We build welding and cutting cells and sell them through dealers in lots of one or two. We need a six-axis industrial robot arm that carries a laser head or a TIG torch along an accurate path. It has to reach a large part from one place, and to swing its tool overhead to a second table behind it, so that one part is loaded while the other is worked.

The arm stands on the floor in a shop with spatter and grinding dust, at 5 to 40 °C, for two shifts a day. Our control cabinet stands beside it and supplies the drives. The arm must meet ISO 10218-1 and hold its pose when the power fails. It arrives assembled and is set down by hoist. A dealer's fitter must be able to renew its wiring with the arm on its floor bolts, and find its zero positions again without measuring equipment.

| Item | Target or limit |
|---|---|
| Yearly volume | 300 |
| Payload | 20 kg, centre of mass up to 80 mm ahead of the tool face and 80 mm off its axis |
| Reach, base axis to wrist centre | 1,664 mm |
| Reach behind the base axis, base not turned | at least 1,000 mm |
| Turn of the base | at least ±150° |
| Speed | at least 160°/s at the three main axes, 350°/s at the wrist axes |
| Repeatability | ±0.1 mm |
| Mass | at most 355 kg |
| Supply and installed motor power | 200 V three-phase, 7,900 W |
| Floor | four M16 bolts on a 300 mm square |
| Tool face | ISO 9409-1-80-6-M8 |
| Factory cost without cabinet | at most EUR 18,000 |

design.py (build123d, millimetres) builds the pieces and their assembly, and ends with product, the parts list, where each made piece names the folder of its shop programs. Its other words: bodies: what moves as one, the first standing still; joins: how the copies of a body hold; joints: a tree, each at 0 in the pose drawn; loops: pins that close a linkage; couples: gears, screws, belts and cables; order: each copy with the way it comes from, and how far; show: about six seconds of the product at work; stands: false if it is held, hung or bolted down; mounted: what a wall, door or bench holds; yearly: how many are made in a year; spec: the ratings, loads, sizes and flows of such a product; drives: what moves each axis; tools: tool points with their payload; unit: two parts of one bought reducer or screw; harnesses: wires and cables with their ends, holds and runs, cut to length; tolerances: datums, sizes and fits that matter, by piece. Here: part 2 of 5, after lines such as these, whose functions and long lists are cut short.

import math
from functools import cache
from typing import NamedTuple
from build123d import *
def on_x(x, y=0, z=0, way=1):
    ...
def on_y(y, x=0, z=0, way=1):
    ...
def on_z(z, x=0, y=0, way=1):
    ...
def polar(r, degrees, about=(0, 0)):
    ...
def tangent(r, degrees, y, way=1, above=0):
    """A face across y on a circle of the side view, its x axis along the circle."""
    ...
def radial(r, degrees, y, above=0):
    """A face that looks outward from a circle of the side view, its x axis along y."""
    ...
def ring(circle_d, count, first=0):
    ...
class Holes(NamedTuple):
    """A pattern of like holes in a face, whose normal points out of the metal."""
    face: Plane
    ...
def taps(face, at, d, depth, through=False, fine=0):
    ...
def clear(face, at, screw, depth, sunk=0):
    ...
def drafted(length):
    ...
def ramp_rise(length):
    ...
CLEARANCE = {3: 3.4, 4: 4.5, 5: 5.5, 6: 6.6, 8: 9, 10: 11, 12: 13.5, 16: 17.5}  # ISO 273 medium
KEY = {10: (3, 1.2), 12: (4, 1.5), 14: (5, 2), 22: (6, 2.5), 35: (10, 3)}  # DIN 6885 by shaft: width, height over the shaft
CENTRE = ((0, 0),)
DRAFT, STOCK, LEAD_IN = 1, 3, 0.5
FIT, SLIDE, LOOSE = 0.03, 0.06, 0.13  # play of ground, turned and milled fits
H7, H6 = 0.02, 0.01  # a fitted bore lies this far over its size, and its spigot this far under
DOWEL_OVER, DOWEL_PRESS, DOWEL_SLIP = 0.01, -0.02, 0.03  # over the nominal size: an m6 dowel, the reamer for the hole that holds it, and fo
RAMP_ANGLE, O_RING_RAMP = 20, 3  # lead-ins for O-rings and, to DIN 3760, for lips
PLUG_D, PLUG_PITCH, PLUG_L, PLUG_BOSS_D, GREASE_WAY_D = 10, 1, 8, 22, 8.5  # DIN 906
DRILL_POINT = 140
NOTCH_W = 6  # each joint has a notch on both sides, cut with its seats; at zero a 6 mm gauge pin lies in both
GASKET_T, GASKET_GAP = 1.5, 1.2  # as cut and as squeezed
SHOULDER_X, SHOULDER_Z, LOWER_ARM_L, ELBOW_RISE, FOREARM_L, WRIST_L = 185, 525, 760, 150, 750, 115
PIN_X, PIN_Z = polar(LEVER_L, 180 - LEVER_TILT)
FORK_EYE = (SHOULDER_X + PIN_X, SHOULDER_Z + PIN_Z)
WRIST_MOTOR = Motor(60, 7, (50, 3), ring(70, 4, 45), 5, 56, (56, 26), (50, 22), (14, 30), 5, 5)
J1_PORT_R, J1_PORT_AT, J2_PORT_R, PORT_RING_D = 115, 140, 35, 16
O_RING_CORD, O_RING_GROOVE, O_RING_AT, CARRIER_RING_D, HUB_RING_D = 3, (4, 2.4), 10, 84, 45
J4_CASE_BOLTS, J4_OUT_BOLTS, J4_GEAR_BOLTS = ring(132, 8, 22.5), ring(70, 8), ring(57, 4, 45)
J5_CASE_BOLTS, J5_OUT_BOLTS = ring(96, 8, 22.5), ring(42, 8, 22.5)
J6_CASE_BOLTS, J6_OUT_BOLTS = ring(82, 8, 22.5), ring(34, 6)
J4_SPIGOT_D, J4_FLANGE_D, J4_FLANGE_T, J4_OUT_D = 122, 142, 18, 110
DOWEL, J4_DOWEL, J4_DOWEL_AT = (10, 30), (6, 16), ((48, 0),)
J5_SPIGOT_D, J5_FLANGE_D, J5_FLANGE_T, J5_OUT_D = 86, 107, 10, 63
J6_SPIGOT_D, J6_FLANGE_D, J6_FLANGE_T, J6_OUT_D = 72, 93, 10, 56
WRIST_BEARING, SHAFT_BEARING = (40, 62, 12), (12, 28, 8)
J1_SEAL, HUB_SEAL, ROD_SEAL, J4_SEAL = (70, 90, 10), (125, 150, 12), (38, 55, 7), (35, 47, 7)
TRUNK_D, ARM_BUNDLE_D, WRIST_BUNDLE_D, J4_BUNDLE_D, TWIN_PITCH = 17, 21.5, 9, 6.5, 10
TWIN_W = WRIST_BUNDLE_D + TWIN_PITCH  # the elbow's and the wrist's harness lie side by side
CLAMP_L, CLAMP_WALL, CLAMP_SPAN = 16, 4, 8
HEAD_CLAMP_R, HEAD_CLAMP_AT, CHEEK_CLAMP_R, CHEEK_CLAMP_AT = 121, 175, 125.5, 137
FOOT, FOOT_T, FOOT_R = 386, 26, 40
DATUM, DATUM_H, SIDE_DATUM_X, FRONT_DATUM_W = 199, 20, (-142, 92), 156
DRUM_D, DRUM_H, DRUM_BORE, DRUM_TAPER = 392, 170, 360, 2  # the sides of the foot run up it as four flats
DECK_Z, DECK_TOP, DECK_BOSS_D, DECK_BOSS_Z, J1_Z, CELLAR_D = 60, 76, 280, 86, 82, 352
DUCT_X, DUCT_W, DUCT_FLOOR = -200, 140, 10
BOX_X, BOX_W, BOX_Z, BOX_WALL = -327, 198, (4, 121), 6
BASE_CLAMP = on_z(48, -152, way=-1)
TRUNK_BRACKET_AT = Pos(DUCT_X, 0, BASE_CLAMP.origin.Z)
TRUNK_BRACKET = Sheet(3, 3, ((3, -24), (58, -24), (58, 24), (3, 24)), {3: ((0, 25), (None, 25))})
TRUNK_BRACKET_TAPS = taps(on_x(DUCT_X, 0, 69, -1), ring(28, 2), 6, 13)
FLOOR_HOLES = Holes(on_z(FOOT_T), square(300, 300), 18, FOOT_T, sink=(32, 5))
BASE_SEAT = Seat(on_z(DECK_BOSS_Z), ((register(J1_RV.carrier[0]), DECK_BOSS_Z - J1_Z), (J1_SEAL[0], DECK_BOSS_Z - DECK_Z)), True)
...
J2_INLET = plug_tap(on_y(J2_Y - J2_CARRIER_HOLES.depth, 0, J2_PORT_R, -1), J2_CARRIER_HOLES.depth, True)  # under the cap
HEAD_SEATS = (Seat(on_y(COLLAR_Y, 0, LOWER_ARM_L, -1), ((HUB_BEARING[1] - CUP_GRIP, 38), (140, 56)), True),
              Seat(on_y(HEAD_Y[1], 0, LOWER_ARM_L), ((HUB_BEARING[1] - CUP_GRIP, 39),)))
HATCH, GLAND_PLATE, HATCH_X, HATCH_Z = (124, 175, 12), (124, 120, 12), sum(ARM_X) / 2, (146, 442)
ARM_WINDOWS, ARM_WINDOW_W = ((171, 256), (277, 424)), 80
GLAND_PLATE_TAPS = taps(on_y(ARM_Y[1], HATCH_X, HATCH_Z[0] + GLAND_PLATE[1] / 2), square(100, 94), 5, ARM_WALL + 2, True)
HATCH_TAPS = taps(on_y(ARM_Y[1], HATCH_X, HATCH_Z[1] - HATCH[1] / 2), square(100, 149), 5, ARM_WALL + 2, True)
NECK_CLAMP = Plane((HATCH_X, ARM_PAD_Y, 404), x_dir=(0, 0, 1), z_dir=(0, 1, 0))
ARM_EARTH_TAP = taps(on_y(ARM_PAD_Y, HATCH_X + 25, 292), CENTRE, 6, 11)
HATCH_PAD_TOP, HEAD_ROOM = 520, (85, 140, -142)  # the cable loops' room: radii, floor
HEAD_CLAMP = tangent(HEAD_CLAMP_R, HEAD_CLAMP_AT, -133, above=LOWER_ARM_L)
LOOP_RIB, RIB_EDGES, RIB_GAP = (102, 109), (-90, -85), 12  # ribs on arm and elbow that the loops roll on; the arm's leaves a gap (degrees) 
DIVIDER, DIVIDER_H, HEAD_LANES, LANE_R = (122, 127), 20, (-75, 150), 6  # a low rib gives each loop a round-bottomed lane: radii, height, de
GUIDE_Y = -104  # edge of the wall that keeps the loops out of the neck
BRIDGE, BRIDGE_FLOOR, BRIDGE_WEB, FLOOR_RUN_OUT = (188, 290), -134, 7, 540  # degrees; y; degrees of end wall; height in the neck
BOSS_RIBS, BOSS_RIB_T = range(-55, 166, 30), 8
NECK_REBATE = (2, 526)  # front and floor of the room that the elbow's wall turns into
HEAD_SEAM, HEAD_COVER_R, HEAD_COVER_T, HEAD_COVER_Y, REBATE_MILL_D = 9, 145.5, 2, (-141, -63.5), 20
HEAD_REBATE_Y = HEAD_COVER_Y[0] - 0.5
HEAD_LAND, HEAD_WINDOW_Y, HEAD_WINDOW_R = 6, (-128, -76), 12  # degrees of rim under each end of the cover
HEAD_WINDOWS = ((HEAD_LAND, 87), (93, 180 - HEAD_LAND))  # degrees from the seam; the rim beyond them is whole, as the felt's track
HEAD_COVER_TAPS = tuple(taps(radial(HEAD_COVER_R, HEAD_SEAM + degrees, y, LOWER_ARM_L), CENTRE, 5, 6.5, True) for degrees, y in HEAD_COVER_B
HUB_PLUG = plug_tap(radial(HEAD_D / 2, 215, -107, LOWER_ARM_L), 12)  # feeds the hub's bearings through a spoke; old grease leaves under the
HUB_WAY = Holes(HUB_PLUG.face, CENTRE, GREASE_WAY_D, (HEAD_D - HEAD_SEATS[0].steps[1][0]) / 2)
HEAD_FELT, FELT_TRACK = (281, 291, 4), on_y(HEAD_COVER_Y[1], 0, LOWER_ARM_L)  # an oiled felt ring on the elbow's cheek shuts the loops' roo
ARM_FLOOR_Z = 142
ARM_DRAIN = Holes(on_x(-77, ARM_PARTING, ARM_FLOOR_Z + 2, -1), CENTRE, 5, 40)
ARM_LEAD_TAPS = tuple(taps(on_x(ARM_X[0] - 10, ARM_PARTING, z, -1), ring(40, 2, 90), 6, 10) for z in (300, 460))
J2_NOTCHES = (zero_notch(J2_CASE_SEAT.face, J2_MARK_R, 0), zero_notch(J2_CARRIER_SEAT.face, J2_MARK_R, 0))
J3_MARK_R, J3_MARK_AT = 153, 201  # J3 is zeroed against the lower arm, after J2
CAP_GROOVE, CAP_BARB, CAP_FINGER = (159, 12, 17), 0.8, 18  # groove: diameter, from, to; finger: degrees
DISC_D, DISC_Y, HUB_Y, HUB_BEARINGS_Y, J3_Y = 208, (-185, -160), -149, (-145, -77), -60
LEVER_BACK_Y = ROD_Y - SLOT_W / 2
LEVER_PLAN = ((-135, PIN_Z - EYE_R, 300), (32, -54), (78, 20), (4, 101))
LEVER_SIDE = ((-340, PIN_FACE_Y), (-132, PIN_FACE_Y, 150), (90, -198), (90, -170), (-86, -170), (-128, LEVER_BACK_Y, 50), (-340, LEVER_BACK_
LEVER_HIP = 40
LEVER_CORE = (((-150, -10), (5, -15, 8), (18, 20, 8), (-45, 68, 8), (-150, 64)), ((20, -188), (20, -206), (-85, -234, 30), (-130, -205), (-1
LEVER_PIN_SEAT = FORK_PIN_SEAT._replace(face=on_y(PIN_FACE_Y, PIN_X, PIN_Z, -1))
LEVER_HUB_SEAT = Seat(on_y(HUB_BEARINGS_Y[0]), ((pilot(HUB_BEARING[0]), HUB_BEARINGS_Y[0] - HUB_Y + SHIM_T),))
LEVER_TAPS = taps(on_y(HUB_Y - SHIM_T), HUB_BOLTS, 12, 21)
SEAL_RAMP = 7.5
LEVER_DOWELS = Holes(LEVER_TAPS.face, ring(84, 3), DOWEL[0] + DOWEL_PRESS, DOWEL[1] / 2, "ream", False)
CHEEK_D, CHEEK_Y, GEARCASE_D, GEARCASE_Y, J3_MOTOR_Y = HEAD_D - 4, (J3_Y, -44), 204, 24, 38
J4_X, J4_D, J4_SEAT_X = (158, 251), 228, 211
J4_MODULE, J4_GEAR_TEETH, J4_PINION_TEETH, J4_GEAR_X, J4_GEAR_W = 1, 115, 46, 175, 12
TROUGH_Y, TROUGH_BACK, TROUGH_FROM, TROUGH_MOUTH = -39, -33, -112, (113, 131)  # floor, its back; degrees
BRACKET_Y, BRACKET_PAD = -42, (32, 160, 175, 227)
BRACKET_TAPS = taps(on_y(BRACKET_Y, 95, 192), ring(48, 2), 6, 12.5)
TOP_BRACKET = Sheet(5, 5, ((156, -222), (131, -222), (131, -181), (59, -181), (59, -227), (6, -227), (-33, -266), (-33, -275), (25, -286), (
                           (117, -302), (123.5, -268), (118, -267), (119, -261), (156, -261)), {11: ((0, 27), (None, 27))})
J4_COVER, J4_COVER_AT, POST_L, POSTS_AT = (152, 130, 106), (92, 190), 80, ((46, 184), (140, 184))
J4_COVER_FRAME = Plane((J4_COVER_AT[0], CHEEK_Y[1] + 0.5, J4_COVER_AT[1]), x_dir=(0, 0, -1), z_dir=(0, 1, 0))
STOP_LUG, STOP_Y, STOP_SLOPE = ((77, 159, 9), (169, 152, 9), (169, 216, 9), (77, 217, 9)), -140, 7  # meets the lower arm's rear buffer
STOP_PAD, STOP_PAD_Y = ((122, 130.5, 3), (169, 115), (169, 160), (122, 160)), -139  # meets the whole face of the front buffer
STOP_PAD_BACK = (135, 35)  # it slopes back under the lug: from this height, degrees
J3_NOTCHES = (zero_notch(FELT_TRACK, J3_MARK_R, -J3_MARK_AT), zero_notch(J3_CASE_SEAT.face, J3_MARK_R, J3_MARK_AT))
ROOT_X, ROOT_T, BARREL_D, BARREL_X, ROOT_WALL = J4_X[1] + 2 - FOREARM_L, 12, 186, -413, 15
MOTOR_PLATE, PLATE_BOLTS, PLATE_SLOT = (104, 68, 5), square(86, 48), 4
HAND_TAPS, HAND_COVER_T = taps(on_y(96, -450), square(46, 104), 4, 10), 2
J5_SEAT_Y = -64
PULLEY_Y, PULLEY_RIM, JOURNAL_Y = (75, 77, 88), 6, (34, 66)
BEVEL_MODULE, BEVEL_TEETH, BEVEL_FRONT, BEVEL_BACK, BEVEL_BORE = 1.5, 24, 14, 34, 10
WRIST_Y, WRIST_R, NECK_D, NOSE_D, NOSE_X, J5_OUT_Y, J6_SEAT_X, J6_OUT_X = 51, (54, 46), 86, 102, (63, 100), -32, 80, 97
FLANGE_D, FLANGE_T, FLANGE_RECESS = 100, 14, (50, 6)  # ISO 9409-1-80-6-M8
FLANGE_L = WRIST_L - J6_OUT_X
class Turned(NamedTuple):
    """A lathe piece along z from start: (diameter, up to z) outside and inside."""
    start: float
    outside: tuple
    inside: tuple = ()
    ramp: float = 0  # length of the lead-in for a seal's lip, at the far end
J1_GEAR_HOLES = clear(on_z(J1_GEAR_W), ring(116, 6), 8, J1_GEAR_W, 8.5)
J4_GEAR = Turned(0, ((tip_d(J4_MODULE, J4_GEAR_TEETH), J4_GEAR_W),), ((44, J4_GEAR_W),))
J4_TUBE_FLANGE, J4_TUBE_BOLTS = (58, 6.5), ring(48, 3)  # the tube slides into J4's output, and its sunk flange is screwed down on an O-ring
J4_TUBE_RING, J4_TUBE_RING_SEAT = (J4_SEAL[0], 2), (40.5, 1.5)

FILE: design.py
CROSS_SHAFT_KEYS, KEY_L = ((BEVEL_BORE, 26), (SHAFT_BEARING[0], 74)), 12  # shaft, middle
RIM_WASHER_T = 2
TOOL_FLANGE = Turned(-3, ((68, FLANGE_L - FLANGE_T), (FLANGE_D, FLANGE_L)), ((J6_OUT_D, 0), (16, FLANGE_L - FLANGE_RECESS[1]), (FLANGE_RECESS[0], FLANGE_L)))

# ---- Holes of sheet and printed pieces, in their own frames
PLATE_R, HATCH_R, TAPPING_PILOT, SOCKET_TAIL, PLATE_SLOT_W = 5, 10, 3.3, 14, 5
COVER_FRAME = Plane((0, COVER_Y, 0), x_dir=(-1, 0, 0), z_dir=(0, 1, 0))
OUTLET_HOLES = clear(on_z(TURRET_COVER.t, -OUTLET_AT[0], OUTLET_AT[1]), OUTLET_BOLTS, 4, TURRET_COVER.t)
OUTLET_WAY = Holes(OUTLET_HOLES.face, CENTRE, OUTLET_BORE, TURRET_COVER.t)
TRUNK_BRACKET_HOLES = clear(Plane(TRUNK_BRACKET_AT.inverse() * TRUNK_BRACKET_TAPS.face.offset(TRUNK_BRACKET.t).location), TRUNK_BRACKET_TAPS.at, 6, TRUNK_BRACKET.t)
BASE_CLAMP_TAPS = taps(Plane(TRUNK_BRACKET_AT.inverse() * BASE_CLAMP.location), ring(TRUNK_D + CLAMP_SPAN, 2, 90), 4, TRUNK_BRACKET.t, True)
BOX_GASKET_HOLES, PLATE_GASKET_HOLES = (clear(on_z(GASKET_T), holes.at, holes.d, GASKET_T) for holes in (BOX_TAPS, PLATE_TAPS))
COVER_HOLES = Holes(on_x(TURRET_COVER.t - COVER_RIB[0], COVER_TAPS.face.origin.Z, COVER_TAPS.face.origin.Y - COVER_Y), tuple((v, u) for u, v in COVER_TAPS.at), 6, TURRET_COVER.t)
COVER_LUG_HOLE = Holes(Plane(COVER_FRAME.location.inverse() * COVER_LUG.offset(TURRET_COVER.t).location), CENTRE, COVER_HOLES.d, TURRET_COVER.t)
BRACKET_HOLES = clear(on_z(TOP_BRACKET.t, BRACKET_TAPS.face.origin.X, -BRACKET_TAPS.face.origin.Z), BRACKET_TAPS.at, 6, TOP_BRACKET.t)
PLATE_HOLES = clear(on_z(PLATE_T), PLATE_TAPS.at, 5, PLATE_T)
SOCKET_TAPS = taps(on_z(PLATE_T), tuple((y + u, v) for y in SOCKETS_Y for u, v in SOCKET_BOLTS), 4, PLATE_T, True)
MOTOR_PLATE_BORE = WRIST_MOTOR.pilot[0] + 0.4
WRIST_MOTOR_TAPS = taps(on_z(MOTOR_PLATE[2]), WRIST_MOTOR.bolts, 5, MOTOR_PLATE[2], True)
BARREL_COVER_HOLES = clear(on_z(HAND_COVER_T), HAND_TAPS.at, 4, HAND_COVER_T)
LID_HOLES = clear(on_z(LID_WALL), LID_TAPS.at, 5, LID_WALL)
HOOD_HOLES = clear(on_z(LID_WALL), HOOD_BOLTS, 5, LID_WALL)
TRUNK_COVER_HOLES = clear(on_z(LID_WALL), TRUNK_COVER_TAPS.at, 5, LID_WALL)
J4_COVER_HOLES = clear(on_z(BRACKET_Y + POST_L + LID_WALL - J4_COVER_FRAME.origin.Y), tuple((J4_COVER_AT[1] - z, J4_COVER_AT[0] - x) for x, z in POSTS_AT), 5, LID_WALL)

# ---- Strain-wave units, each along z with its flange's seating face at z = 0, and the J1 input
J1_INPUT_D = 134
J1_INPUT_TAPS = taps(on_z(J1_GEAR_Z - J1_Z), J1_GEAR_HOLES.at, 8, 18)
J4_OUT_Z, J4_GEAR_Z = ROOT_X + 3 + FOREARM_L - J4_SEAT_X, J4_GEAR_X + J4_GEAR_W - J4_SEAT_X
J4_TUBE_Z = J4_OUT_Z - J4_TUBE_FLANGE[1]
J4_CASE = Turned(-6, ((J4_SPIGOT_D - H6, 0), (J4_FLANGE_D, J4_FLANGE_T), (120, 34)), ((50.1, 4), (J4_OUT_D + 4.1, 28), (J4_OUT_D + 0.1, 34)))
J4_OUTPUT = Turned(4.1, ((J4_OUT_D + 4, 27.9), (J4_OUT_D - FIT, J4_OUT_Z)),
                   ((50.1, 29), (J4_SEAL[0], J4_TUBE_Z - J4_TUBE_RING_SEAT[1]), (J4_TUBE_RING_SEAT[0], J4_TUBE_Z), (J4_TUBE_FLANGE[0] + 1, J4_OUT_Z)))
J4_INPUT = Turned(J4_GEAR_Z - 10, ((J4_GEAR.inside[0][0] - FIT, J4_GEAR_Z), (68, -7), (50, 28)), ((37, 28),))
J4_CASE_HOLES = clear(on_z(J4_FLANGE_T), J4_CASE_BOLTS, 5, J4_FLANGE_T)
J4_OUT_TAPS, J4_INPUT_TAPS = taps(on_z(J4_OUT_Z), J4_OUT_BOLTS, 6, 15), taps(on_z(J4_GEAR_Z, way=-1), J4_GEAR_BOLTS, 4, 10)
J4_DOWEL_SEAT = Holes(J4_OUT_TAPS.face, J4_DOWEL_AT, J4_DOWEL[0] + DOWEL_SLIP, J4_DOWEL[1] / 2 + 1, "ream", False)
J4_TUBE_TAPS = taps(on_z(J4_TUBE_Z), J4_TUBE_BOLTS, 3, 6)
J5_OUT_Z, J5_HUB_Z, J5_TIP_Z = J5_SEAT_Y - J5_OUT_Y, JOURNAL_Y[1] + J5_SEAT_Y, PULLEY_Y[2] - 1 + J5_SEAT_Y
J5_CASE = Turned(-28, ((J5_SPIGOT_D - H6, 0), (J5_FLANGE_D, J5_FLANGE_T)), ((J5_OUT_D + 0.1, -24), (J5_OUT_D + 8.1, -6), (18.1, 1), (24, J5_FLANGE_T)))
J5_OUTPUT = Turned(J5_OUT_Z, ((J5_OUT_D - H6, -23.9), (J5_OUT_D + 8, -6.1)), ((0, -15), (56.1, -6.1)))
J5_INPUT = Turned(-14, ((56, -6.5), (18, J5_HUB_Z), (SHAFT_BEARING[0] - 0.02, J5_TIP_Z)))
J5_CASE_HOLES = Holes(on_z(J5_FLANGE_T), J5_CASE_BOLTS, CLEARANCE[5], J5_FLANGE_T, sink=(9, 5))
J5_OUT_TAPS, J5_INPUT_TAP = taps(on_z(J5_OUT_Z, way=-1), J5_OUT_BOLTS, 6, 12), taps(on_z(J5_TIP_Z), CENTRE, 5, 11)
J6_OUT_Z, J6_HUB_Z, J6_TIP_Z = J6_OUT_X - J6_SEAT_X, BEVEL_BACK - J6_SEAT_X, BEVEL_FRONT + 1 - J6_SEAT_X
J6_CASE = Turned(-20, ((J6_SPIGOT_D - H6, 0), (J6_FLANGE_D, J6_FLANGE_T)), ((16.1, -10), (J6_OUT_D + 6.1, 7), (J6_OUT_D + 0.1, J6_FLANGE_T)))
J6_OUTPUT = Turned(-9.9, ((J6_OUT_D + 6, 6.9), (J6_OUT_D - FIT, J6_OUT_Z)), ((48.1, -1), (0, J6_OUT_Z)))
J6_INPUT = Turned(J6_TIP_Z, ((BEVEL_BORE - 0.02, J6_HUB_Z), (16, -9.5), (48, -2)))
J6_CASE_HOLES = clear(on_z(J6_FLANGE_T), J6_CASE_BOLTS, 4, J6_FLANGE_T)
J6_OUT_TAPS, J6_INPUT_TAP = taps(on_z(J6_OUT_Z), J6_OUT_BOLTS, 5, 12), taps(on_z(J6_TIP_Z, way=-1), CENTRE, 4, 10)


# ======== Sketches and features that many pieces share

def outline(*corners):
    """A closed sketch through corners (u, v) or (u, v, fillet radius)."""
    points = [tuple(corner[:2]) for corner in corners]
    if sum(a[0] * b[1] - a[1] * b[0] for a, b in zip(points, points[1:] + points[:1])) < 0:
        points.reverse()
    with BuildSketch() as sketch:
        Polygon(*points, align=None)
        for u, v, radius in (corner for corner in corners if len(corner) == 3 and corner[2]):
            fillet(sketch.vertices().sort_by_distance((u, v, 0))[0], radius)
    return sketch.sketch


def panel(u0, u1, v0, v1, radius=0):
    return outline((u0, v0, radius), (u1, v0, radius), (u1, v1, radius), (u0, v1, radius))


def centred(w, h, radius=0, at=(0, 0)):
    return panel(at[0] - w / 2, at[0] + w / 2, at[1] - h / 2, at[1] + h / 2, radius)


def circles(d, at=CENTRE):
    with BuildSketch() as sketch:
        with Locations(*at):
            Circle(d / 2)
    return sketch.sketch


def blended(radius, *sketches):
    """The sketches as one, with every corner that is left rounded."""
    with BuildSketch() as sketch:
        for each in sketches:
            add(each)
        edges = sketch.face().outer_wire().order_edges()
        sharp = [a @ 1 for a, b in zip(edges, edges[1:] + edges[:1]) if (a % 1).get_angle(b % 0) > 0.5]
        for corner in sharp if radius else ():
            fillet(sketch.vertices().sort_by_distance(corner)[0], radius)
    return sketch.sketch


def prism(plane, sketch, height, mode=Mode.ADD, taper=0):
    extrude(plane * sketch, height, taper=taper, mode=mode)


def pocket(plane, sketch, depth):
    extrude(plane * sketch, -depth, mode=Mode.SUBTRACT)


def spin(plane, corners, mode=Mode.ADD):
    """Revolves corners (radius, height, fillet) about the plane's normal."""
    section = Plane(plane.origin, x_dir=plane.x_dir, z_dir=-plane.y_dir)
    revolve(section * outline(*corners), Axis(plane.origin, plane.z_dir), mode=mode)


def boss(plane, sketch, height, edge=0, taper=DRAFT):
    """A drafted extrusion with its far edge rounded."""
    with BuildPart() as part:
        extrude(sketch, height, taper=taper)
        if edge:
            fillet(part.edges().group_by(Axis.Z)[-1], edge)
    return plane * part.part


def parted(sketch, near, parting, far, edges=(0, 0)):
    """A side view (x, z), drafted both ways from a parting across y."""
    plane = on_y(parting, way=-1)
    with BuildPart() as part:
        add(boss(plane, sketch, parting - near, edges[0]))
        add(boss(plane, sketch, far - parting, edges[1]).mirror(plane))
    return part.part


def bore(*seats, stock=0):
    """Cuts stepped bores with a lead-in at each step, or with stock their cored size."""
    for seat in seats:
        corners, above = [(0, stock + 0.5)], -stock
        for k, (d, depth) in enumerate(seat.steps):
            r = d / 2 - stock
            floor = depth + stock + 0.5 if seat.through and d == seat.steps[-1][0] else depth - stock
            flare, lead = (ramp_rise(O_RING_RAMP), O_RING_RAMP) if seat.ramp and k == seat.fit else (LEAD_IN, LEAD_IN)
            mouth = r if stock else r + flare
            if len(corners) == 1:
                corners.append((mouth, stock + 0.5))
            corners += [(r, -above)] if stock else [(mouth, -above), (r, -above - lead)]
            corners.append((r, -floor))
            above = floor
        spin(seat.face, corners + [(0, -above)], Mode.SUBTRACT)


def hole_cutter(holes):
    r, (sink_d, sink_depth) = holes.d / 2, holes.sink
    corners = [(0, 1), (sink_d / 2, 1), (sink_d / 2, -sink_depth), (r, -sink_depth)] if sink_d else [(0, 1), (r, 1)]
    if holes.through:
        corners += [(r, -holes.depth - 0.5), (0, -holes.depth - 0.5)]
    else:
        core = holes.drill_d / 2
        point = core / math.tan(math.radians(DRILL_POINT / 2))
        corners += dict.fromkeys([(r, -holes.depth), (core, -holes.depth), (core, -holes.drill_depth), (0, -holes.drill_depth - point)])
    with BuildPart() as cutter:
        spin(Plane.XY, corners)
    return cutter.part


def drill(*patterns):
    for holes in patterns:
        cutter = hole_cutter(holes)
        with Locations(*(holes.face.location * Pos(u, v) for u, v in holes.at)):
            add(cutter, mode=Mode.SUBTRACT)


def cut_notches(*notches):
    for notch in notches:
        pocket(notch.face, blended(0, circles(NOTCH_W), panel(0, 8, -NOTCH_W / 2, NOTCH_W / 2)), notch.length)


def contour(start, steps, inside=False, ramp=0):
    """(radius, z) along one side of a turned piece, each proud corner chamfered."""
    way, points = (1 if inside else -1), []
    for k, (d, end) in enumerate(steps):
        r, begin = d / 2, steps[k - 1][1] if k else start
        proud = [not 0 <= j < len(steps) or way * (steps[j][0] - d) > 3 * LEAD_IN for j in (k - 1, k + 1)]
        points += [(r + way * LEAD_IN, begin), (r, begin + LEAD_IN)] if proud[0] else [(r, begin)]
        points += [(r, end - LEAD_IN), (r + way * LEAD_IN, end)] if proud[1] else [(r, end)]
    if ramp:
        points[-2:] = [(r, end - ramp), (r - ramp_rise(ramp), end)]
    return points


def turn(sizes):
    inside = contour(sizes.start, sizes.inside, True) or [(0, sizes.start), (0, sizes.outside[-1][1])]
    spin(Plane.XY, contour(sizes.start, sizes.outside, ramp=sizes.ramp) + inside[::-1])


def keyway_reach(shaft):
    return shaft / 2 + KEY[shaft][1] + 0.3


def keyway(shaft, start, end):
    prism(on_z(start), panel(0, keyway_reach(shaft), -KEY[shaft][0] / 2, KEY[shaft][0] / 2), end - start, Mode.SUBTRACT)


def fitted_key(shaft, start, end):
    width, height = KEY[shaft]
    prism(on_z(start), panel(shaft / 2 - 1.5, shaft / 2 + height, 0.01 - width / 2, width / 2 - 0.01), end - start)


def backlash(module):
    return 0.06 * module


def tooth_gaps(module, teeth):
    """The gaps of a 20 degree involute gear that has a tooth on +x."""
    pitch_r, pressure = module * teeth / 2, math.radians(20)
    base_r, root_r, out_r = pitch_r * math.cos(pressure), pitch_r - 1.25 * module, pitch_r + 1.1 * module

    def half_gap(r):
        slope = math.acos(min(base_r / r, 1))
        at_pitch = (math.pi * module / 2 + backlash(module)) / (2 * pitch_r)
        return math.degrees(at_pitch + math.tan(slope) - slope - math.tan(pressure) + pressure)

    radii = [max(base_r, root_r), pitch_r, out_r]
    with BuildSketch() as gap:
        with BuildLine():
            for side in (1, -1):
                ThreePointArc(*(polar(r, side * half_gap(r)) for r in radii))
            foot = half_gap(radii[0])
            Polyline(*dict.fromkeys([polar(radii[0], foot), polar(root_r, foot), polar(root_r, -foot), polar(radii[0], -foot)]))
            Polyline(polar(out_r, half_gap(out_r)), (out_r + module, 0), polar(out_r, -half_gap(out_r)))
        make_face()
    return Sketch([gap.face().rotate(Axis.Z, 360 * (k + 0.5) / teeth) for k in range(teeth)])


def hob(module, teeth, start, end):
    extrude(on_z(start) * tooth_gaps(module, teeth), end - start, dir=(0, 0, 1), mode=Mode.SUBTRACT)


def flange_edges(sheet):
    """For each flange: its edge's start, direction and length, and its outline."""
    for k, corners in sheet.flanges.items():
        a, b = Vector(sheet.web[k]), Vector(sheet.web[(k + 1) % len(sheet.web)])
        along = (b - a).normalized()
        a, b = a + along * sheet.t * (k - 1 in sheet.flanges), b - along * sheet.t * (k + 1 in sheet.flanges)  # bend reliefs
        length = (b - a).length
        yield a, along, length, [(length if s is None else s, h) for s, h in corners]


def fold(sheet):
    extrude(outline(*sheet.web), sheet.t)
    for start, along, length, corners in flange_edges(sheet):
        out, hinge = along.cross(Vector(0, 0, 1)), start + Vector(0, 0, sheet.t + sheet.r)
        revolve(Plane(start, x_dir=along, z_dir=out) * panel(0, length, 0, sheet.t), Axis(hinge, -along), 90)
        extrude(Plane(hinge + out * sheet.r, x_dir=along, z_dir=out) * outline((0, 0), *corners, (length, 0)), sheet.t)


def o_ring_groove(face, bore_d):
    width, depth = O_RING_GROOVE
    r = (bore_d + O_RING_CORD - width) / 2
    spin(face, [(r, 0), (r + width, 0), (r + width, -depth), (r, -depth)], Mode.SUBTRACT)


def clamp_taps(face, bundle, depth=12):
    return taps(face, ring(bundle + CLAMP_SPAN, 2, 90), 4, depth)


def twin_taps(face):
    return clamp_taps(face, TWIN_W, 10)


# ======== Castings. Each has a skin, its solid outside; with stock, a function gives the piece as cast.

@cache
def base_skin(stock=0):
    floor = on_z(-stock)
    with BuildPart() as skin:
        add(boss(on_z(5), circles(DRUM_D), DRUM_H + stock - 5, 0, DRUM_TAPER))
        add(boss(Plane.XY, centred(FOOT - 1, FOOT - 1), DRUM_H + 5), mode=Mode.INTERSECT)
        add(boss(floor, centred(FOOT, FOOT, FOOT_R), FOOT_T + stock, 3))
        add(boss(floor, panel(*SIDE_DATUM_X, -DATUM - stock, DATUM + stock), DATUM_H + stock, taper=DRAFT if stock else 0))
        add(boss(floor, panel(0, DATUM + stock, -FRONT_DATUM_W / 2, FRONT_DATUM_W / 2), DATUM_H + stock, taper=DRAFT if stock else 0))
        add(boss(floor, panel(DUCT_X - 10, -120, -BOX_W / 2 - 1, BOX_W / 2 + 1), BOX_Z[1] + stock, 3))
        pocket(on_x(DUCT_X - stock), centred(400, 400), 20)
        left, right, under, top = STOP_BOSS
        add(boss(on_z(under), panel(left, right, 150, STOP_BOSS_Y, 5), top - under, 3))
        prism(on_z(under), panel(stock - (STOP_BAR[0] + LOOSE) / 2, (STOP_BAR[0] + LOOSE) / 2 - stock, STOP_SEAT_Y + stock, STOP_BOSS_Y + 1), top - under, Mode.SUBTRACT)
        add(boss(on_z(top - 1), panel(-ZERO_PAD_W / 2, ZERO_PAD_W / 2, DRUM_BORE / 2, RIM_D / 2 + 1, 3), DRUM_H + stock - top + 1))
    return skin.part

def make_base(stock=0):
    with BuildPart() as base:
        add(base_skin(stock))
        top, r = DECK_BOSS_Z + stock, DRUM_BORE / 2
        spin(Plane.XY, [(0, top), (DECK_BOSS_D / 2, top), (DECK_BOSS_D / 2 + 0.5, DECK_TOP, 4), (r - 2, DECK_TOP, 8), (r, DRUM_H + 4), (0, DRUM_H + 4)], Mode.SUBTRACT)
        spin(Plane.XY, [(0, -5), (CELLAR_D / 2, -5), (CELLAR_D / 2, DECK_Z, 8), (0, DECK_Z)], Mode.SUBTRACT)
        prism(on_x(DUCT_X - 10), panel(-DUCT_W / 2, DUCT_W / 2, DUCT_FLOOR, DECK_Z - 2, 10), 70, Mode.SUBTRACT)
        prism(J1_DRAIN.face.offset(-10), circles(PLUG_BOSS_D), J1_PORT_R - DRAIN_R)
        prism(on_y(STOP_TIP - 4), panel(*STOP_WINDOW[:2], -STOP_WINDOW[3], -STOP_WINDOW[2], 4), STOP_BOSS_Y - STOP_TIP, Mode.SUBTRACT)
        bore(BASE_SEAT, stock=stock)
        if not stock:
            bore(TUBE_SEAT)
            o_ring_groove(on_z(J1_Z), CARRIER_RING_D)
            o_ring_groove(J1_PORT.face, PORT_RING_D)
            drill(FLOOR_HOLES, J1_CARRIER_HOLES, TUBE_TAPS, BOX_TAPS, EARTH_TAP, J1_DRAIN, J1_DRAIN_WAY, J1_PORT, TRUNK_BRACKET_TAPS, J1_STOP_TAPS)
            cut_notches(J1_NOTCHES[0])
    return base.part


@cache
def connector_box_skin(stock=0):
    with BuildPart() as skin:
        add(parted(panel(BOX_X - 10, DUCT_X + 10, BOX_Z[0] - 2, BOX_Z[1] + 10), -BOX_W / 2, 0, BOX_W / 2, (3, 3)))
        prism(on_x(BOX_X - stock), panel(-BOX_W, BOX_W, 0, BOX_Z[1] + stock), BOX_END_X - BOX_X + 2 * stock, Mode.INTERSECT)
        side_panel = boss(on_y(-BOX_W / 2, way=-1), panel(*BOX_PANEL, 8), 2, taper=5)
        add([side_panel, side_panel.mirror(Plane.XZ)])
    return skin.part


def make_connector_box(stock=0):
    w, h = BOX_ROOM
    room = blended(3, centred(w, h + 12 - 2 * BOX_POST), centred(*PLATE_WINDOW[:2]))
    with BuildPart() as box:
        add(connector_box_skin(stock))
        pocket(on_x(DUCT_X - BOX_FLANGE_T, 0, BOX_MID), room, 130)
        pocket(on_x(DUCT_X + 5, 0, BOX_MID), centred(*BOX_WINDOW), 20)
        pocket(on_z(BOX_Z[1] + 5, BOARD_X), centred(*BOARD_WINDOW, 6), 20)
        if not stock:
            (x, y, corner), (width, depth) = LID_ISLAND, LID_REBATE
            pocket(LID_TAPS.face, centred(x + 2 * width, y + 2 * width, corner + width) - centred(*LID_ISLAND), depth)
            drill(BOX_HOLES, PLATE_TAPS, BOARD_TAPS, LID_TAPS)
    return box.part


def column(wall=0):
    back = COLUMN_X + wall
    with BuildPart() as part:
        loft([on_z(z) * outline((back, near + wall, 6), (front - wall, near + wall, r - wall), (front - wall, far - wall, r - wall), (back, far - wall, 6))
              for z, front, near, far, r in COLUMN])
    return part.part


def column_room():
    floor, (rear, front) = COLUMN[1][0], COLUMN_ROOF
    with BuildSketch() as side:
        add([panel(0, SHOULDER_X, floor, rear), panel(SHOULDER_X, 2 * SHOULDER_X, floor, front)])
        add(circles(2 * SADDLE_R, ((SHOULDER_X, SHOULDER_Z),)), mode=Mode.SUBTRACT)
    with BuildPart() as room:
        add(column(COLUMN_WALL))
        prism(on_y(J2_MOTOR_Y, way=-1), blended(COLUMN_WALL, side.sketch), J2_MOTOR_Y - RING_Y[0], Mode.INTERSECT)
        pocket(TRUNK_FACE, circles(COLUMN_BOSS_D, TRUNK_COVER_TAPS.at), TRUNK_COVER_TAPS.depth + COLUMN_WALL)
    return room.part


def gabled(left, right, under, top, reach):
    """A block that is drafted from the turret's parting, and has these sizes at its reach to either side."""
    more = drafted(reach)
    return parted(panel(left - more, right + more, under - more, top + more), -reach - 1, 0, reach + 1)


def deck_pad(sizes, root, corner, stock, cut_corner=0):
    """A pad on the turret, drafted along y from its root; its top is cut level."""
    (left, right, end, cut), foot = sizes, RIM_Z[1] - 4
    wider = drafted(abs(end - root))
    with BuildPart() as pad:
        prism(on_z(foot - 10), outline((left - wider, root), (left, end, corner), (right, end, corner), (right + wider, root)), DECK_FACE + 20 - foot)
        add(gabled(left - 10, right + 10, foot, DECK_FACE + STOCK, abs(end)), mode=Mode.INTERSECT)
        if not stock:
            prism(on_z(DECK_FACE), panel(left - 20, right + 20, cut, 2 * end, cut_corner), 10, Mode.SUBTRACT)
    return pad.part


@cache
def turret_skin(stock=0):
    """Drafted both ways from a parting through J1, square to J2."""
    rim, shoulder = on_z(RIM_Z[1] - 4), on_y(0, SHOULDER_X, SHOULDER_Z)
    with BuildPart() as skin:
        spin(Plane.XY, [(0, SPIGOT_Z), (SPIGOT_D / 2, SPIGOT_Z), (SPIGOT_D / 2, RIM_Z[0]), (RIM_D / 2, RIM_Z[0]),
                        (RIM_D / 2, RIM_Z[1], 4), (DOME_R + 2, RIM_Z[1] + 2.5, 6), (DOME_R - 8, DOME_Z - 2, 44), (0, DOME_Z + 5)])
        for d, z in ((SPIGOT_D, SPIGOT_Z), (RIM_D, RIM_Z[0])) if stock else ():
            add(boss(on_z(z - 10), circles(d), 10, taper=0) & gabled(-d, d, z + 1 - stock, z + 10, d / 2))
        x0, x1, y0, y1 = WELL
        add([deck_pad(MOTOR_PAD, y1 - 4, 14, stock, 40), deck_pad(FORK_PAD, y0 + 16, 12, stock)])
        mouth = on_y(FORK_PAD[2] - 2, way=-1)
        add(boss(mouth, panel(-66, 40, RIM_Z[1] + 4, DECK_FACE - 12, 8), 50).mirror(mouth), mode=Mode.SUBTRACT)
        prism(rim, outline((x0, y0, 14), (COLUMN_X + 10, y0, 60), (x1, -44), (x1, 0), (COLUMN_X + 20, y1), (x0, y1, 14), (x0 + drafted(y0), 0)), WEB_Z - rim.origin.Z)
        pocket(on_z(WEB_Z + 1), panel(-250, WELL_STEP_X, -100, 100), WEB_Z + 1 - WELL_Z)
        add(boss(on_z(WEB_Z - 1), panel(*WEB_BEAD[:4], 6), WEB_BEAD[4] - WEB_Z, 5))
        back, front, tip, root, top = COVER_RIB
        add(gabled(back - STOCK, front - 1, rim.origin.Z, top, -tip - 1).split(on_y(root), Keep.BOTTOM))
        if not stock:
            pocket(on_x(back), panel(tip - 30, COVER_SEAT[0], COVER_SEAT[1], top + 30, 10), 10)
        add(column())
        spin(shoulder, [(0, RING_Y[0] - stock), (RING_D / 2, RING_Y[0] - stock), (RING_D / 2 - drafted(RING_Y[0]), 0), (RING_D / 2 + 1, RING_Y[1], 8), (0, RING_Y[1])])
        add(boss(shoulder, centred(MOTOR_BOSS + 1, MOTOR_BOSS + 1, 30), J2_MOTOR_Y + stock))
        prism(Plane(SHOULDER_CLAMP.origin, x_dir=Vector(0, 1, 0).project_to_plane(Plane((0, 0, 0), z_dir=SHOULDER_CLAMP.z_dir)), z_dir=SHOULDER_CLAMP.z_dir),
              outline((-SHOULDER_CLAMP.origin.Y, -22), (22, -21, 5), (22, 21, 5), (-SHOULDER_CLAMP.origin.Y, 22)), -40)
        prism(TRUNK_FACE, panel(175, 240, -20, 38, 4), -24)
        prism(TURRET_CLAMP, centred(20, 38, 4), -20)
        prism(shoulder.offset(RING_Y[0] - stock), panel(RING_D / 2 - 8, J2_MARK_R, -J2_MARK_W / 2, J2_MARK_W / 2), 20 + stock)
        add(parted(panel(190, 250, 281, 309, 2), -29, 0, 29, (1, 1)))  # front lug
        prism(COVER_LUG, outline((-9, -8, 3), (90, -10), (90, 10), (-9, 8, 3)), -26)
        low, high, r = LIFT_TAPS[0].face.origin, LIFT_TAPS[1].face, LIFT_BOSS_D / 2
        reach = LIFT_TAPS[0].at[0][1] + r
        ends = [(low.X + u * (r - 0.2), v * reach, r - 1) for u, v in ((1, 1), (-1, 1), (-1, -1), (1, -1))]
        plan = outline((low.X + r + drafted(reach), 0), *ends[:2], (low.X - r - drafted(reach), 0), *ends[2:])
        add(boss(rim, plan, 40, taper=0) & gabled(-RIM_D, 0, 0, low.Z + STOCK, reach))
        add(boss(high.offset(-42), circles(LIFT_BOSS_D), 50, taper=0) & gabled(0, RIM_D, 0, high.origin.Z + STOCK, r))
        nose = skin.faces().filter_by(GeomType.BSPLINE).edges()
        fillet([edge for edge in nose if edge.center().X > DOME_R - 18 and edge.bounding_box().max.Z < DOME_Z], COLUMN_BLEND)
    return skin.part


def make_turret(stock=0):
    x0, _, y0, y1 = WELL
    with BuildSketch() as well:
        add(panel(x0 + WELL_WALL, COLUMN_X - 2, y0 + WELL_WALL, y1 - WELL_WALL, 5))
        add(panel(WELL_STEP_X - 6, COLUMN_X - 2, 0, MOTOR_PAD[3]))
        for x, y in HOOD_BOLTS:
            add(centred(20, 30, 9, (x, y + math.copysign(6, y))), mode=Mode.SUBTRACT)
    with BuildPart() as turret:
        add(turret_skin(stock))
        prism(on_z(DOME_Z), well.sketch, WEB_Z - 1 - DOME_Z, Mode.SUBTRACT)
        prism(on_z(WEB_Z - 2), outline((WELL_STEP_X - 6, y0 + WELL_WALL), (WEB_BEAD[0], y0 + WELL_WALL), (WEB_BEAD[0], WEB_BEAD[3]), (COLUMN_X - 2, WEB_BEAD[3]),
                                       (COLUMN_X - 2, y1 + 2), (WELL_STEP_X - 6, y1 + 2)), 4, Mode.SUBTRACT)
        pocket(on_z(DOME_Z), panel(*WELL_POCKET), DOME_Z - WELL_POCKET_Z)
        add(column_room(), mode=Mode.SUBTRACT)
        prism(on_x(COLUMN_X - 5, -5, 305), centred(64, 70, 20), 30, Mode.SUBTRACT)  # core window
        spin(Plane.XY, [(r, z - stock * (z == GEAR_BEARING_Z), *edge) for r, z, *edge in GEAR_ROOM], Mode.SUBTRACT)
        prism(FORK_TAPS.face.offset(-10), circles(28, FORK_TAPS.at[:2]), -30)
        prism(J1_MOTOR_TAPS.face.offset(-10), circles(20, J1_MOTOR_TAPS.at[2:]), -15)
        prism(TRUNK_FOOT_TAP.face, circles(20), -8)
        pocket(J1_MOTOR_SEAT.face.offset(10), circles(PINION_WAY_D), 80)
        spin(J2_CASE_SEAT.face, [(0, 0), (85, 0), (85, -68), (113, -68, 8), (113, -88, 8), (86, -88, 4), (86, -137, 8), (0, -137)], Mode.SUBTRACT)
        bore(GEAR_SEAT, J2_CASE_SEAT, J2_MOTOR_SEAT, stock=stock)
        if not stock:
            bore(J1_CASE_SEAT, J1_MOTOR_SEAT)
            for holes in LIFT_TAPS:
                prism(holes.face, circles(LIFT_SEAT_D, holes.at), 10, Mode.SUBTRACT)
            drill(J1_CASE_TAPS, J1_MOTOR_TAPS, J2_CASE_TAPS, J2_MOTOR_TAPS, FORK_TAPS, FORK_DOWELS, HOOD_TAPS, COVER_TAPS, COVER_LUG_TAP, J1_PLUGS, *J2_PLUGS,
                  J2_DRAIN_WAY, TRUNK_COVER_TAPS, TRUNK_FOOT_TAP, *LIFT_TAPS, TURRET_LEAD_TAPS, clamp_taps(TURRET_CLAMP, TRUNK_D), clamp_taps(SHOULDER_CLAMP, ARM_BUNDLE_D))
            cut_notches(J1_NOTCHES[1], J2_NOTCHES[0])
    return turret.part


def along_fork(s, across=0):
    """A point s down the fork's slope from its eye."""
    return polar(across, FORK_SLOPE + 90, polar(s, FORK_SLOPE, FORK_EYE))


@cache
def rod_fork_skin(stock=0):
    side = blended(0, circles(2 * EYE_R, (FORK_EYE,)),
                   outline(*FORK_OUTLINE, along_fork(60, EYE_R), along_fork(0, EYE_R), along_fork(0, -EYE_R), (*along_fork(75, -EYE_R), 60), (FORK_LEG[0], 444, 25)))
    run, rise = polar(1, FORK_SLOPE)
    slope = Plane((FORK_EYE[0], 0, FORK_EYE[1]), x_dir=(run, 0, rise), z_dir=(-rise, 0, run)).offset(-250)
    with BuildPart() as skin:
        add(parted(side, PIN_FACE_Y, FORK_BACK_Y, FORK_LEG[3], (3, 3)))
        prism(slope, outline((0, PIN_FACE_Y - 9), (FORK_RAMP[0] - 10, PIN_FACE_Y - 9), (FORK_RAMP[1], FORK_LEG[2], 30), (400, FORK_LEG[2]), (400, -300), (0, -300)),
              500, Mode.SUBTRACT)
        prism(slope, outline((-60, FORK_BACK_Y), (70, FORK_BACK_Y, 20), (125, FORK_LEG[3] + 5), (-60, FORK_LEG[3] + 5)), 500, Mode.SUBTRACT)
        prism(slope, panel(-70, SLOT_DEPTH, ROD_Y - SLOT_W / 2 - 2, ROD_Y + SLOT_W / 2 + 2), 500, Mode.SUBTRACT)
        for way in (-1, 1):
            prism(on_y(ROD_Y + way * (SLOT_W / 2 - stock), *FORK_EYE, way), circles(PIN_HEAD[0]), 3 + stock)
        add(boss(on_y(-270, way=-1), outline(*FORK_POCKET), 270 + FORK_POCKET_Y, 2).mirror(on_y(-270)), mode=Mode.SUBTRACT)
        prism(on_z(DECK_FACE - stock), panel(*FORK_FOOT, 10), FORK_FOOT_T + stock)
        spin(on_z(0, *PEG_AT), [(0, PEG_Z[0]), (PEG_BOSS_D / 2, PEG_Z[0], 10), (PEG_BOSS_D / 2, PEG_Z[1] + stock), (0, PEG_Z[1] + stock)])
    return skin.part


def make_rod_fork(stock=0):
    with BuildPart() as fork:
        add(rod_fork_skin(stock))
        if not stock:
            bore(FORK_PIN_SEAT, FORK_SLEEVE_SEAT)
            drill(FORK_HOLES, FORK_DOWEL_HOLES, PEG_TAP)
    return fork.part


@cache
def rod_skin(stock=0):
    front, eyes = ROD_W - ROD_EYE_R, ((0, 0), (0, LOWER_ARM_L))
    shank = outline((1 - ROD_EYE_R, 0), (36, 14), (front, ROD_FLARE, 80), (front, LOWER_ARM_L - ROD_FLARE, 80), (36, LOWER_ARM_L - 14), (1 - ROD_EYE_R, LOWER_ARM_L))
    with BuildPart() as skin:
        add(parted(shank, ROD_Y - ROD_T / 2, ROD_Y, ROD_Y + ROD_T / 2, (4, 4)))
        for eye in eyes:
            add(parted(circles(2 * ROD_EYE_R, (eye,)), ROD_Y - ROD_EYE_W / 2 - stock, ROD_Y, ROD_Y + ROD_EYE_W / 2 + stock))
    return skin.part


def make_rod(stock=0):
    with BuildPart() as rod:
        add(rod_skin(stock))
        bore(*ROD_SEATS, stock=stock)
        if not stock:
            drill(*ROD_PLUGS, *ROD_WAYS)
    return rod.part


def arm_sweep(wall=0):
    """What lies outside the arm's near face, which sweeps in toward the head; drawn as (y, z)."""
    near, head = ARM_Y[0] + wall, HEAD_Y[0] + wall
    return outline((near, -250), (near, ARM_SWEEP[0], 250), (head, ARM_SWEEP[1], 250), (head, 1000), (-250, 1000), (-250, -250))


def along_loop(start, end, *corners):
    """A rib, trough or window round J3, between two angles of the side view."""
    with BuildPart() as part:
        revolve(outline(*corners).rotate(Axis.Y, -start), Axis((0, 0, 0), (0, -1, 0)), end - start)
    return part.part


def loop_rib(root, edge, blend=0):
    (inner, outer), lean = LOOP_RIB, drafted(abs(edge - root))
    return (outer, root, blend), (outer - lean, edge, 2.5), (inner + lean, edge, 2.5), (inner, root)


def divider(floor, way):
    (inner, outer), edge, root, foot, lean = DIVIDER, floor + way * DIVIDER_H, floor - way, LANE_R + 0.5, drafted(DIVIDER_H)
    return ((outer + foot, root), (outer + foot, floor), (outer, floor, LANE_R), (outer - lean, edge, 2),
            (inner + lean, edge, 2), (inner, floor, LANE_R), (inner - foot, floor), (inner - foot, root))


def neck_rebate(wall=0):
    (front, floor), mouth = NECK_REBATE, ARM_Y[1] + 10
    return boss(on_y(mouth, way=-1), panel(-100, front + wall, floor - wall, 640, 8 + wall), mouth - HEAD_Y[1] + 2 + wall)


@cache
def lower_arm_skin(stock=0):
    side = blended(12, outline(*ARM_OUTLINE), circles(FOOT_D), circles(HEAD_D, ((0, LOWER_ARM_L),)))
    toe = outline(*((*polar(along, -90 - TOE_LEAN, polar(across, -TOE_LEAN)), *edge) for across, along, *edge in TOE))
    striker = Rot(0, 0, -STRIKER_LEAN) * Pos(PEG_AT[0] - SHOULDER_X, PEG_Z[1] + PEG[1] - SHOULDER_Z) * outline(*STRIKER)
    head = on_y(0, 0, LOWER_ARM_L)
    with BuildPart() as skin:
        add(parted(side, ARM_Y[0] - 5, ARM_PARTING, ARM_WEB_Y, (0, 4)))
        prism(on_x(-200), arm_sweep(), 400, Mode.SUBTRACT)
        fillet([edge for edge in skin.edges() if edge.bounding_box().max.Y < HEAD_Y[0] + 1 and edge.bounding_box().size.Z > 0.01], 6)
        add(parted(toe, ARM_Y[0] - 1, ARM_PARTING, ARM_PARTING + 8, (8, 4)))
        add(boss(on_y(ARM_PARTING), panel(ARM_X[0] + 0.5, ARM_X[1] - 0.5, -680, -60, 12), ARM_Y[1] - ARM_PARTING - 1, 8))
        add(boss(on_y(ARM_Y[1] - 8, HATCH_X), panel(-HATCH[0] / 2, HATCH[0] / 2, -HATCH_PAD_TOP, -HATCH_Z[0], 10), 8 + stock))
        add(parted(outline(*NECK_RIB), ARM_PARTING - 3, ARM_PARTING, ARM_WEB_Y - 1))
        (x, z), (top_x, top_z) = NECK_RIB[1][:2], NECK_RIB[2]
        prism(Plane((x, ARM_WEB_Y, z - 1), x_dir=(top_z - z, 0, x - top_x), z_dir=(top_x - x, 0, top_z - z)), outline(*RIB_BEVEL), RIB_BEVEL_L, Mode.SUBTRACT)
        prism(on_x(-200), outline((ARM_Y[1], 545), (HEAD_Y[1] - 2, 600), (HEAD_Y[1] - 2, 700), (0, 700), (0, 545)), 400, Mode.SUBTRACT)
        add(neck_rebate(), mode=Mode.SUBTRACT)
        spin(on_y(0), [(0, FOOT_FACE_Y - 1), (RING_D / 2 + 8, FOOT_FACE_Y - 1), (RING_D / 2 + 11, 0), (0, 0)], Mode.SUBTRACT)
        spin(on_y(0), [(0, -168), (FOOT_D / 2 - 3, -168), (RING_D / 2 - 0.5, -134, 20), (RING_D / 2, ARM_PARTING), (RING_D / 2 - 0.6, FOOT_FACE_Y + stock), (0, FOOT_FACE_Y + stock)])
        spin(head, [(0, ARM_PARTING), (HEAD_D / 2 - 1, ARM_PARTING), (HEAD_D / 2 - 2.2, HEAD_Y[1] + stock), (0, HEAD_Y[1] + stock)])
        spin(head, [(0, ARM_PARTING), (COLLAR_D / 2 + 1, ARM_PARTING), (COLLAR_D / 2, COLLAR_Y - stock), (0, COLLAR_Y - stock)])
        revolve(Plane((0, 0, LOWER_ARM_L), x_dir=Vector(1, 0, 0).rotate(Axis.Y, -HEAD_CROWN[0]), z_dir=Vector(0, 0, 1).rotate(Axis.Y, -HEAD_CROWN[0]))
                * outline((100, HEAD_Y[0] + 2), (141, HEAD_Y[0] + 2), (140, HEAD_Y[0] - 1), (100, HEAD_Y[0] - 3)), Axis(head.origin, (0, -1, 0)), HEAD_CROWN[1] - HEAD_CROWN[0])
        add(boss(on_y(ARM_PARTING, 0, LOWER_ARM_L, -1), circles(COLLAR_PAD[2], (polar(*COLLAR_PAD[:2]),)), ARM_PARTING - COLLAR_Y - 1, 2))
        prism(on_y(FOOT_FACE_Y), panel(RING_D / 2 - 8, J2_MARK_R, -J2_MARK_W / 2, J2_MARK_W / 2), -12)
        add(parted(striker, STRIKER_Y, ARM_PARTING, ARM_WEB_Y, (2, 2)))
        for face in BUFFER_FACES[1:]:
            add(boss(face.offset(-30), circles(BUFFER_BOSS_D), 30, 2))
        for holes in ARM_LEAD_TAPS:
            add(boss(holes.face.offset(-12), centred(22, 62, 10), 12, 2))
        add(boss(tangent(J3_MARK_R - 5, J3_MARK_AT, ARM_PARTING, above=LOWER_ARM_L), centred(ZERO_PAD_W, 12, 3), FELT_TRACK.origin.Y - 1 - ARM_PARTING))
    return skin.part


def head_bridge():
    (start, end), (hub, rim, floor), deck, web = BRIDGE, HEAD_ROOM, RIB_EDGES[0] + 1, LOOP_RIB[1] + 0.5
    inner, outer, root = hub - 1, rim + ARM_WALL - 1, floor - 2
    section = ((inner, root), (outer, root), (outer, BRIDGE_FLOOR), (web, BRIDGE_FLOOR, 4), (web, GUIDE_Y + 4, LANE_R), (outer, GUIDE_Y + 4), (outer, deck), (inner, deck))
    with BuildPart() as run_out:
        prism(on_x(ARM_X[0], 0, -LOWER_ARM_L), outline((ARM_Y[0], FLOOR_RUN_OUT - 45), (BRIDGE_FLOOR, ARM_SWEEP[1], 80), (BRIDGE_FLOOR, LOWER_ARM_L - rim + 6),
                                                       (ARM_Y[0], LOWER_ARM_L - rim + 6)), ARM_X[1] - ARM_X[0])
    return [along_loop(start, end - BRIDGE_WEB, *section), along_loop(end - BRIDGE_WEB, end, (inner, root), (outer, root), (outer, deck), (inner, deck)),
            along_loop(HEAD_CLAMP_AT, start, *section[:3], (inner, BRIDGE_FLOOR)), run_out.part,
            *(boss(tangent((hub + LOOP_RIB[0]) / 2, degrees, root), centred(BOSS_RIB_T + 1, LOOP_RIB[0] - hub + 6), deck - root - 5) for degrees in BOSS_RIBS)]


def head_window(start, end):
    (near, far), r, ends = HEAD_WINDOW_Y, HEAD_ROOM[1] - 2, math.degrees((HEAD_WINDOW_R + 1) / HEAD_COVER_R)
    with BuildPart() as window:
        add(along_loop(start + ends, end - ends, (r, near), (HEAD_D / 2 + 5, near), (HEAD_D / 2 + 5, far), (r, far)))
        for degrees in (start + ends, end - ends):
            prism(radial(r, degrees, (near + far) / 2), centred(far - near, 2 * HEAD_WINDOW_R + 2, HEAD_WINDOW_R), 20)
    return window.part

def make_lower_arm(stock=0):
    head = Pos(0, 0, LOWER_ARM_L)
    with BuildPart() as room:
        prism(on_z(ARM_FLOOR_Z), panel(ARM_X[0] + ARM_WALL + 1, ARM_X[1] - ARM_WALL - 1, ARM_Y[0] + ARM_WALL + 0.5, ARM_Y[1] - ARM_WALL - 2, 6), 523)
        prism(on_x(-200), arm_sweep(ARM_WALL), 400, Mode.SUBTRACT)
        prism(on_x(-200), outline((ARM_Y[1] - ARM_WALL, 538), (HEAD_Y[1] - 11, 598), (HEAD_Y[1] - 11, 700), (0, 700), (0, 538)), 400, Mode.SUBTRACT)
        add(neck_rebate(ARM_WALL + 2), mode=Mode.SUBTRACT)
        hub, rim, floor = HEAD_ROOM
        spin(on_y(0, 0, LOWER_ARM_L), [(hub, floor, 8), (rim, floor, LANE_R), (rim, -50), (hub, -50)])
        spin(on_y(0, 0, LOWER_ARM_L), [(rim, GUIDE_Y, 3), (rim + ARM_WALL, GUIDE_Y, 3), (rim + ARM_WALL, -40), (rim, -40)], Mode.SUBTRACT)
        add(head * along_loop(HEAD_CLAMP_AT + RIB_GAP / 2, HEAD_CLAMP_AT + 360 - RIB_GAP / 2, *loop_rib(floor, RIB_EDGES[0], LANE_R), (hub, floor - 1), (rim, floor - 1), (rim - 10, floor)),
            mode=Mode.SUBTRACT)
        add(head * along_loop(*HEAD_LANES, *divider(floor, 1)), mode=Mode.SUBTRACT)
        add([head * part for part in head_bridge()], mode=Mode.SUBTRACT)
        prism(HEAD_CLAMP, centred(20, 80), -20, Mode.SUBTRACT)
        prism(NECK_CLAMP, centred(20, 40, 5), -20, Mode.SUBTRACT)
        prism(ARM_EARTH_TAP.face.offset(stock), circles(18), -20, Mode.SUBTRACT)
        prism(HUB_PLUG.face, circles(18), -HUB_WAY.depth, Mode.SUBTRACT)
    with BuildPart() as arm:
        add(lower_arm_skin(stock))
        add(room.part, mode=Mode.SUBTRACT)
        for span in ARM_WINDOWS:
            prism(on_y(ARM_Y[1] + 5, HATCH_X, way=-1), panel(-ARM_WINDOW_W / 2, ARM_WINDOW_W / 2, *span, 12), 25, Mode.SUBTRACT)
        add([head * head_window(HEAD_SEAM + start, HEAD_SEAM + end) for start, end in HEAD_WINDOWS], mode=Mode.SUBTRACT)
        mouth = on_y(RECESS_Y - 35, way=-1)
        add(boss(mouth, blended(20, circles(RECESS_D + 1), outline(*ARM_RECESS)), 35, 2, taper=0).mirror(mouth), mode=Mode.SUBTRACT)
        bore(J2_CARRIER_SEAT, CAP_SEAT, *HEAD_SEATS, stock=stock)
        if not stock:
            o_ring_groove(J2_CARRIER_HOLES.face, CARRIER_RING_D)
            pocket(CAP_SEAT.face.offset(-CAP_GROOVE[1]), circles(CAP_GROOVE[0]), CAP_GROOVE[2] - CAP_GROOVE[1])
            with BuildSketch(on_y(HEAD_REBATE_Y, 0, LOWER_ARM_L, -1)):
                SlotArc(Edge.make_circle(HEAD_COVER_R + REBATE_MILL_D / 2, start_angle=HEAD_SEAM, end_angle=HEAD_SEAM + 180), REBATE_MILL_D)
            extrude(amount=HEAD_REBATE_Y, mode=Mode.SUBTRACT)
            drill(J2_CARRIER_HOLES, J2_INLET, GLAND_PLATE_TAPS, HATCH_TAPS, ARM_EARTH_TAP, *BUFFER_TAPS, *HEAD_COVER_TAPS, HUB_PLUG, HUB_WAY,
                  ARM_DRAIN, *ARM_LEAD_TAPS, twin_taps(NECK_CLAMP), twin_taps(HEAD_CLAMP))
            spin(FELT_TRACK, [(rim - 10, 0), (rim + 10, 0), (rim + 10, 2), (rim - 10, 2)], Mode.SUBTRACT)
            cut_notches(J2_NOTCHES[1], J3_NOTCHES[0])
    return arm.part


@cache
def lever_skin(stock=0):
    eye = (PIN_X, PIN_Z)
    to_top = Vector(LEVER_PLAN[-1]) - Vector(eye)
    touch = math.degrees(math.atan2(to_top.Y, to_top.X) + math.acos(EYE_R / to_top.length))
    plan = blended(0, circles(2 * EYE_R, (eye,)), outline(polar(EYE_R, touch, eye), polar(EYE_R, 270, eye), *LEVER_PLAN))
    r, end = HUB_SEAL[0] / 2 + stock, HUB_BEARINGS_Y[0] + stock
    track = [(r, end)] if stock else [(r, end - SEAL_RAMP), (r - ramp_rise(SEAL_RAMP), end)]
    with BuildPart() as skin:
        add(boss(on_y(DISC_Y[1], way=-1), plan, 110))
        prism(on_z(-150), outline(*LEVER_SIDE), 300, Mode.INTERSECT)
        fillet([edge for edge in skin.edges() if (edge @ 0.5).Y < (LEVER_BACK_Y - 5 if (edge @ 0.5).X < -80 else DISC_Y[0]) and edge.bounding_box().size.X > 1], 4)
        for a, b in zip(LEVER_PLAN[1:], LEVER_PLAN[2:]):
            eave = Vector(b[0] - a[0], 0, b[1] - a[1]).normalized()
            hip = Vector(0, -1, 0).rotate(Axis((0, 0, 0), eave), LEVER_HIP)
            split(bisect_by=Plane((a[0], DISC_Y[0], a[1]), z_dir=hip), keep=Keep.BOTTOM)
        spin(on_y(0), [(0, DISC_Y[0]), (DISC_D / 2 - 0.5, DISC_Y[0], 8), (DISC_D / 2, DISC_Y[1]), (HUB_SEAL[0] / 2 + stock * 1.2, DISC_Y[1]),
                       *track, (0, end)])
        if stock:
            prism(on_y(LEVER_BACK_Y, *eye), circles(2 * ROD_EYE_R), stock)
    return skin.part


def make_lever(stock=0):
    with BuildPart() as room:
        prism(on_y(0, way=-1), outline(*LEVER_CORE[0]), 300)
        prism(on_z(-150), outline(*LEVER_CORE[1]), 300, Mode.INTERSECT)
    with BuildPart() as lever:
        add(lever_skin(stock))
        add(room.part, mode=Mode.SUBTRACT)
        if not stock:
            bore(LEVER_PIN_SEAT, LEVER_HUB_SEAT)
            drill(LEVER_TAPS, LEVER_DOWELS)
    return lever.part


def trough_back(play=0):
    return (100, CHEEK_Y[1]), (CHEEK_D / 2 + play, CHEEK_Y[1]), (CHEEK_D / 2 + play, TROUGH_BACK + play, 10 + play), (100, TROUGH_BACK + play)


def stop_lug():
    with BuildPart() as lug:
        add(boss(on_y(CHEEK_Y[0] + 2, way=-1), outline(*STOP_LUG), 100))
        split(bisect_by=Plane((STOP_LUG[0][0], STOP_Y, 0), z_dir=(*polar(1, 90 + STOP_SLOPE), 0)), keep=Keep.TOP)
        fillet(lug.faces().sort_by(Axis.Y)[0].edges(), 5)
    return lug.part


def buffer_pad():
    with BuildPart() as pad:
        add(boss(on_y(CHEEK_Y[0] + 2, way=-1), outline(*STOP_PAD), CHEEK_Y[0] + 2 - STOP_PAD_Y))
        split(bisect_by=Plane((0, STOP_PAD_Y, STOP_PAD_BACK[0]), z_dir=(0, *polar(1, -STOP_PAD_BACK[1]))), keep=Keep.TOP)
    return pad.part
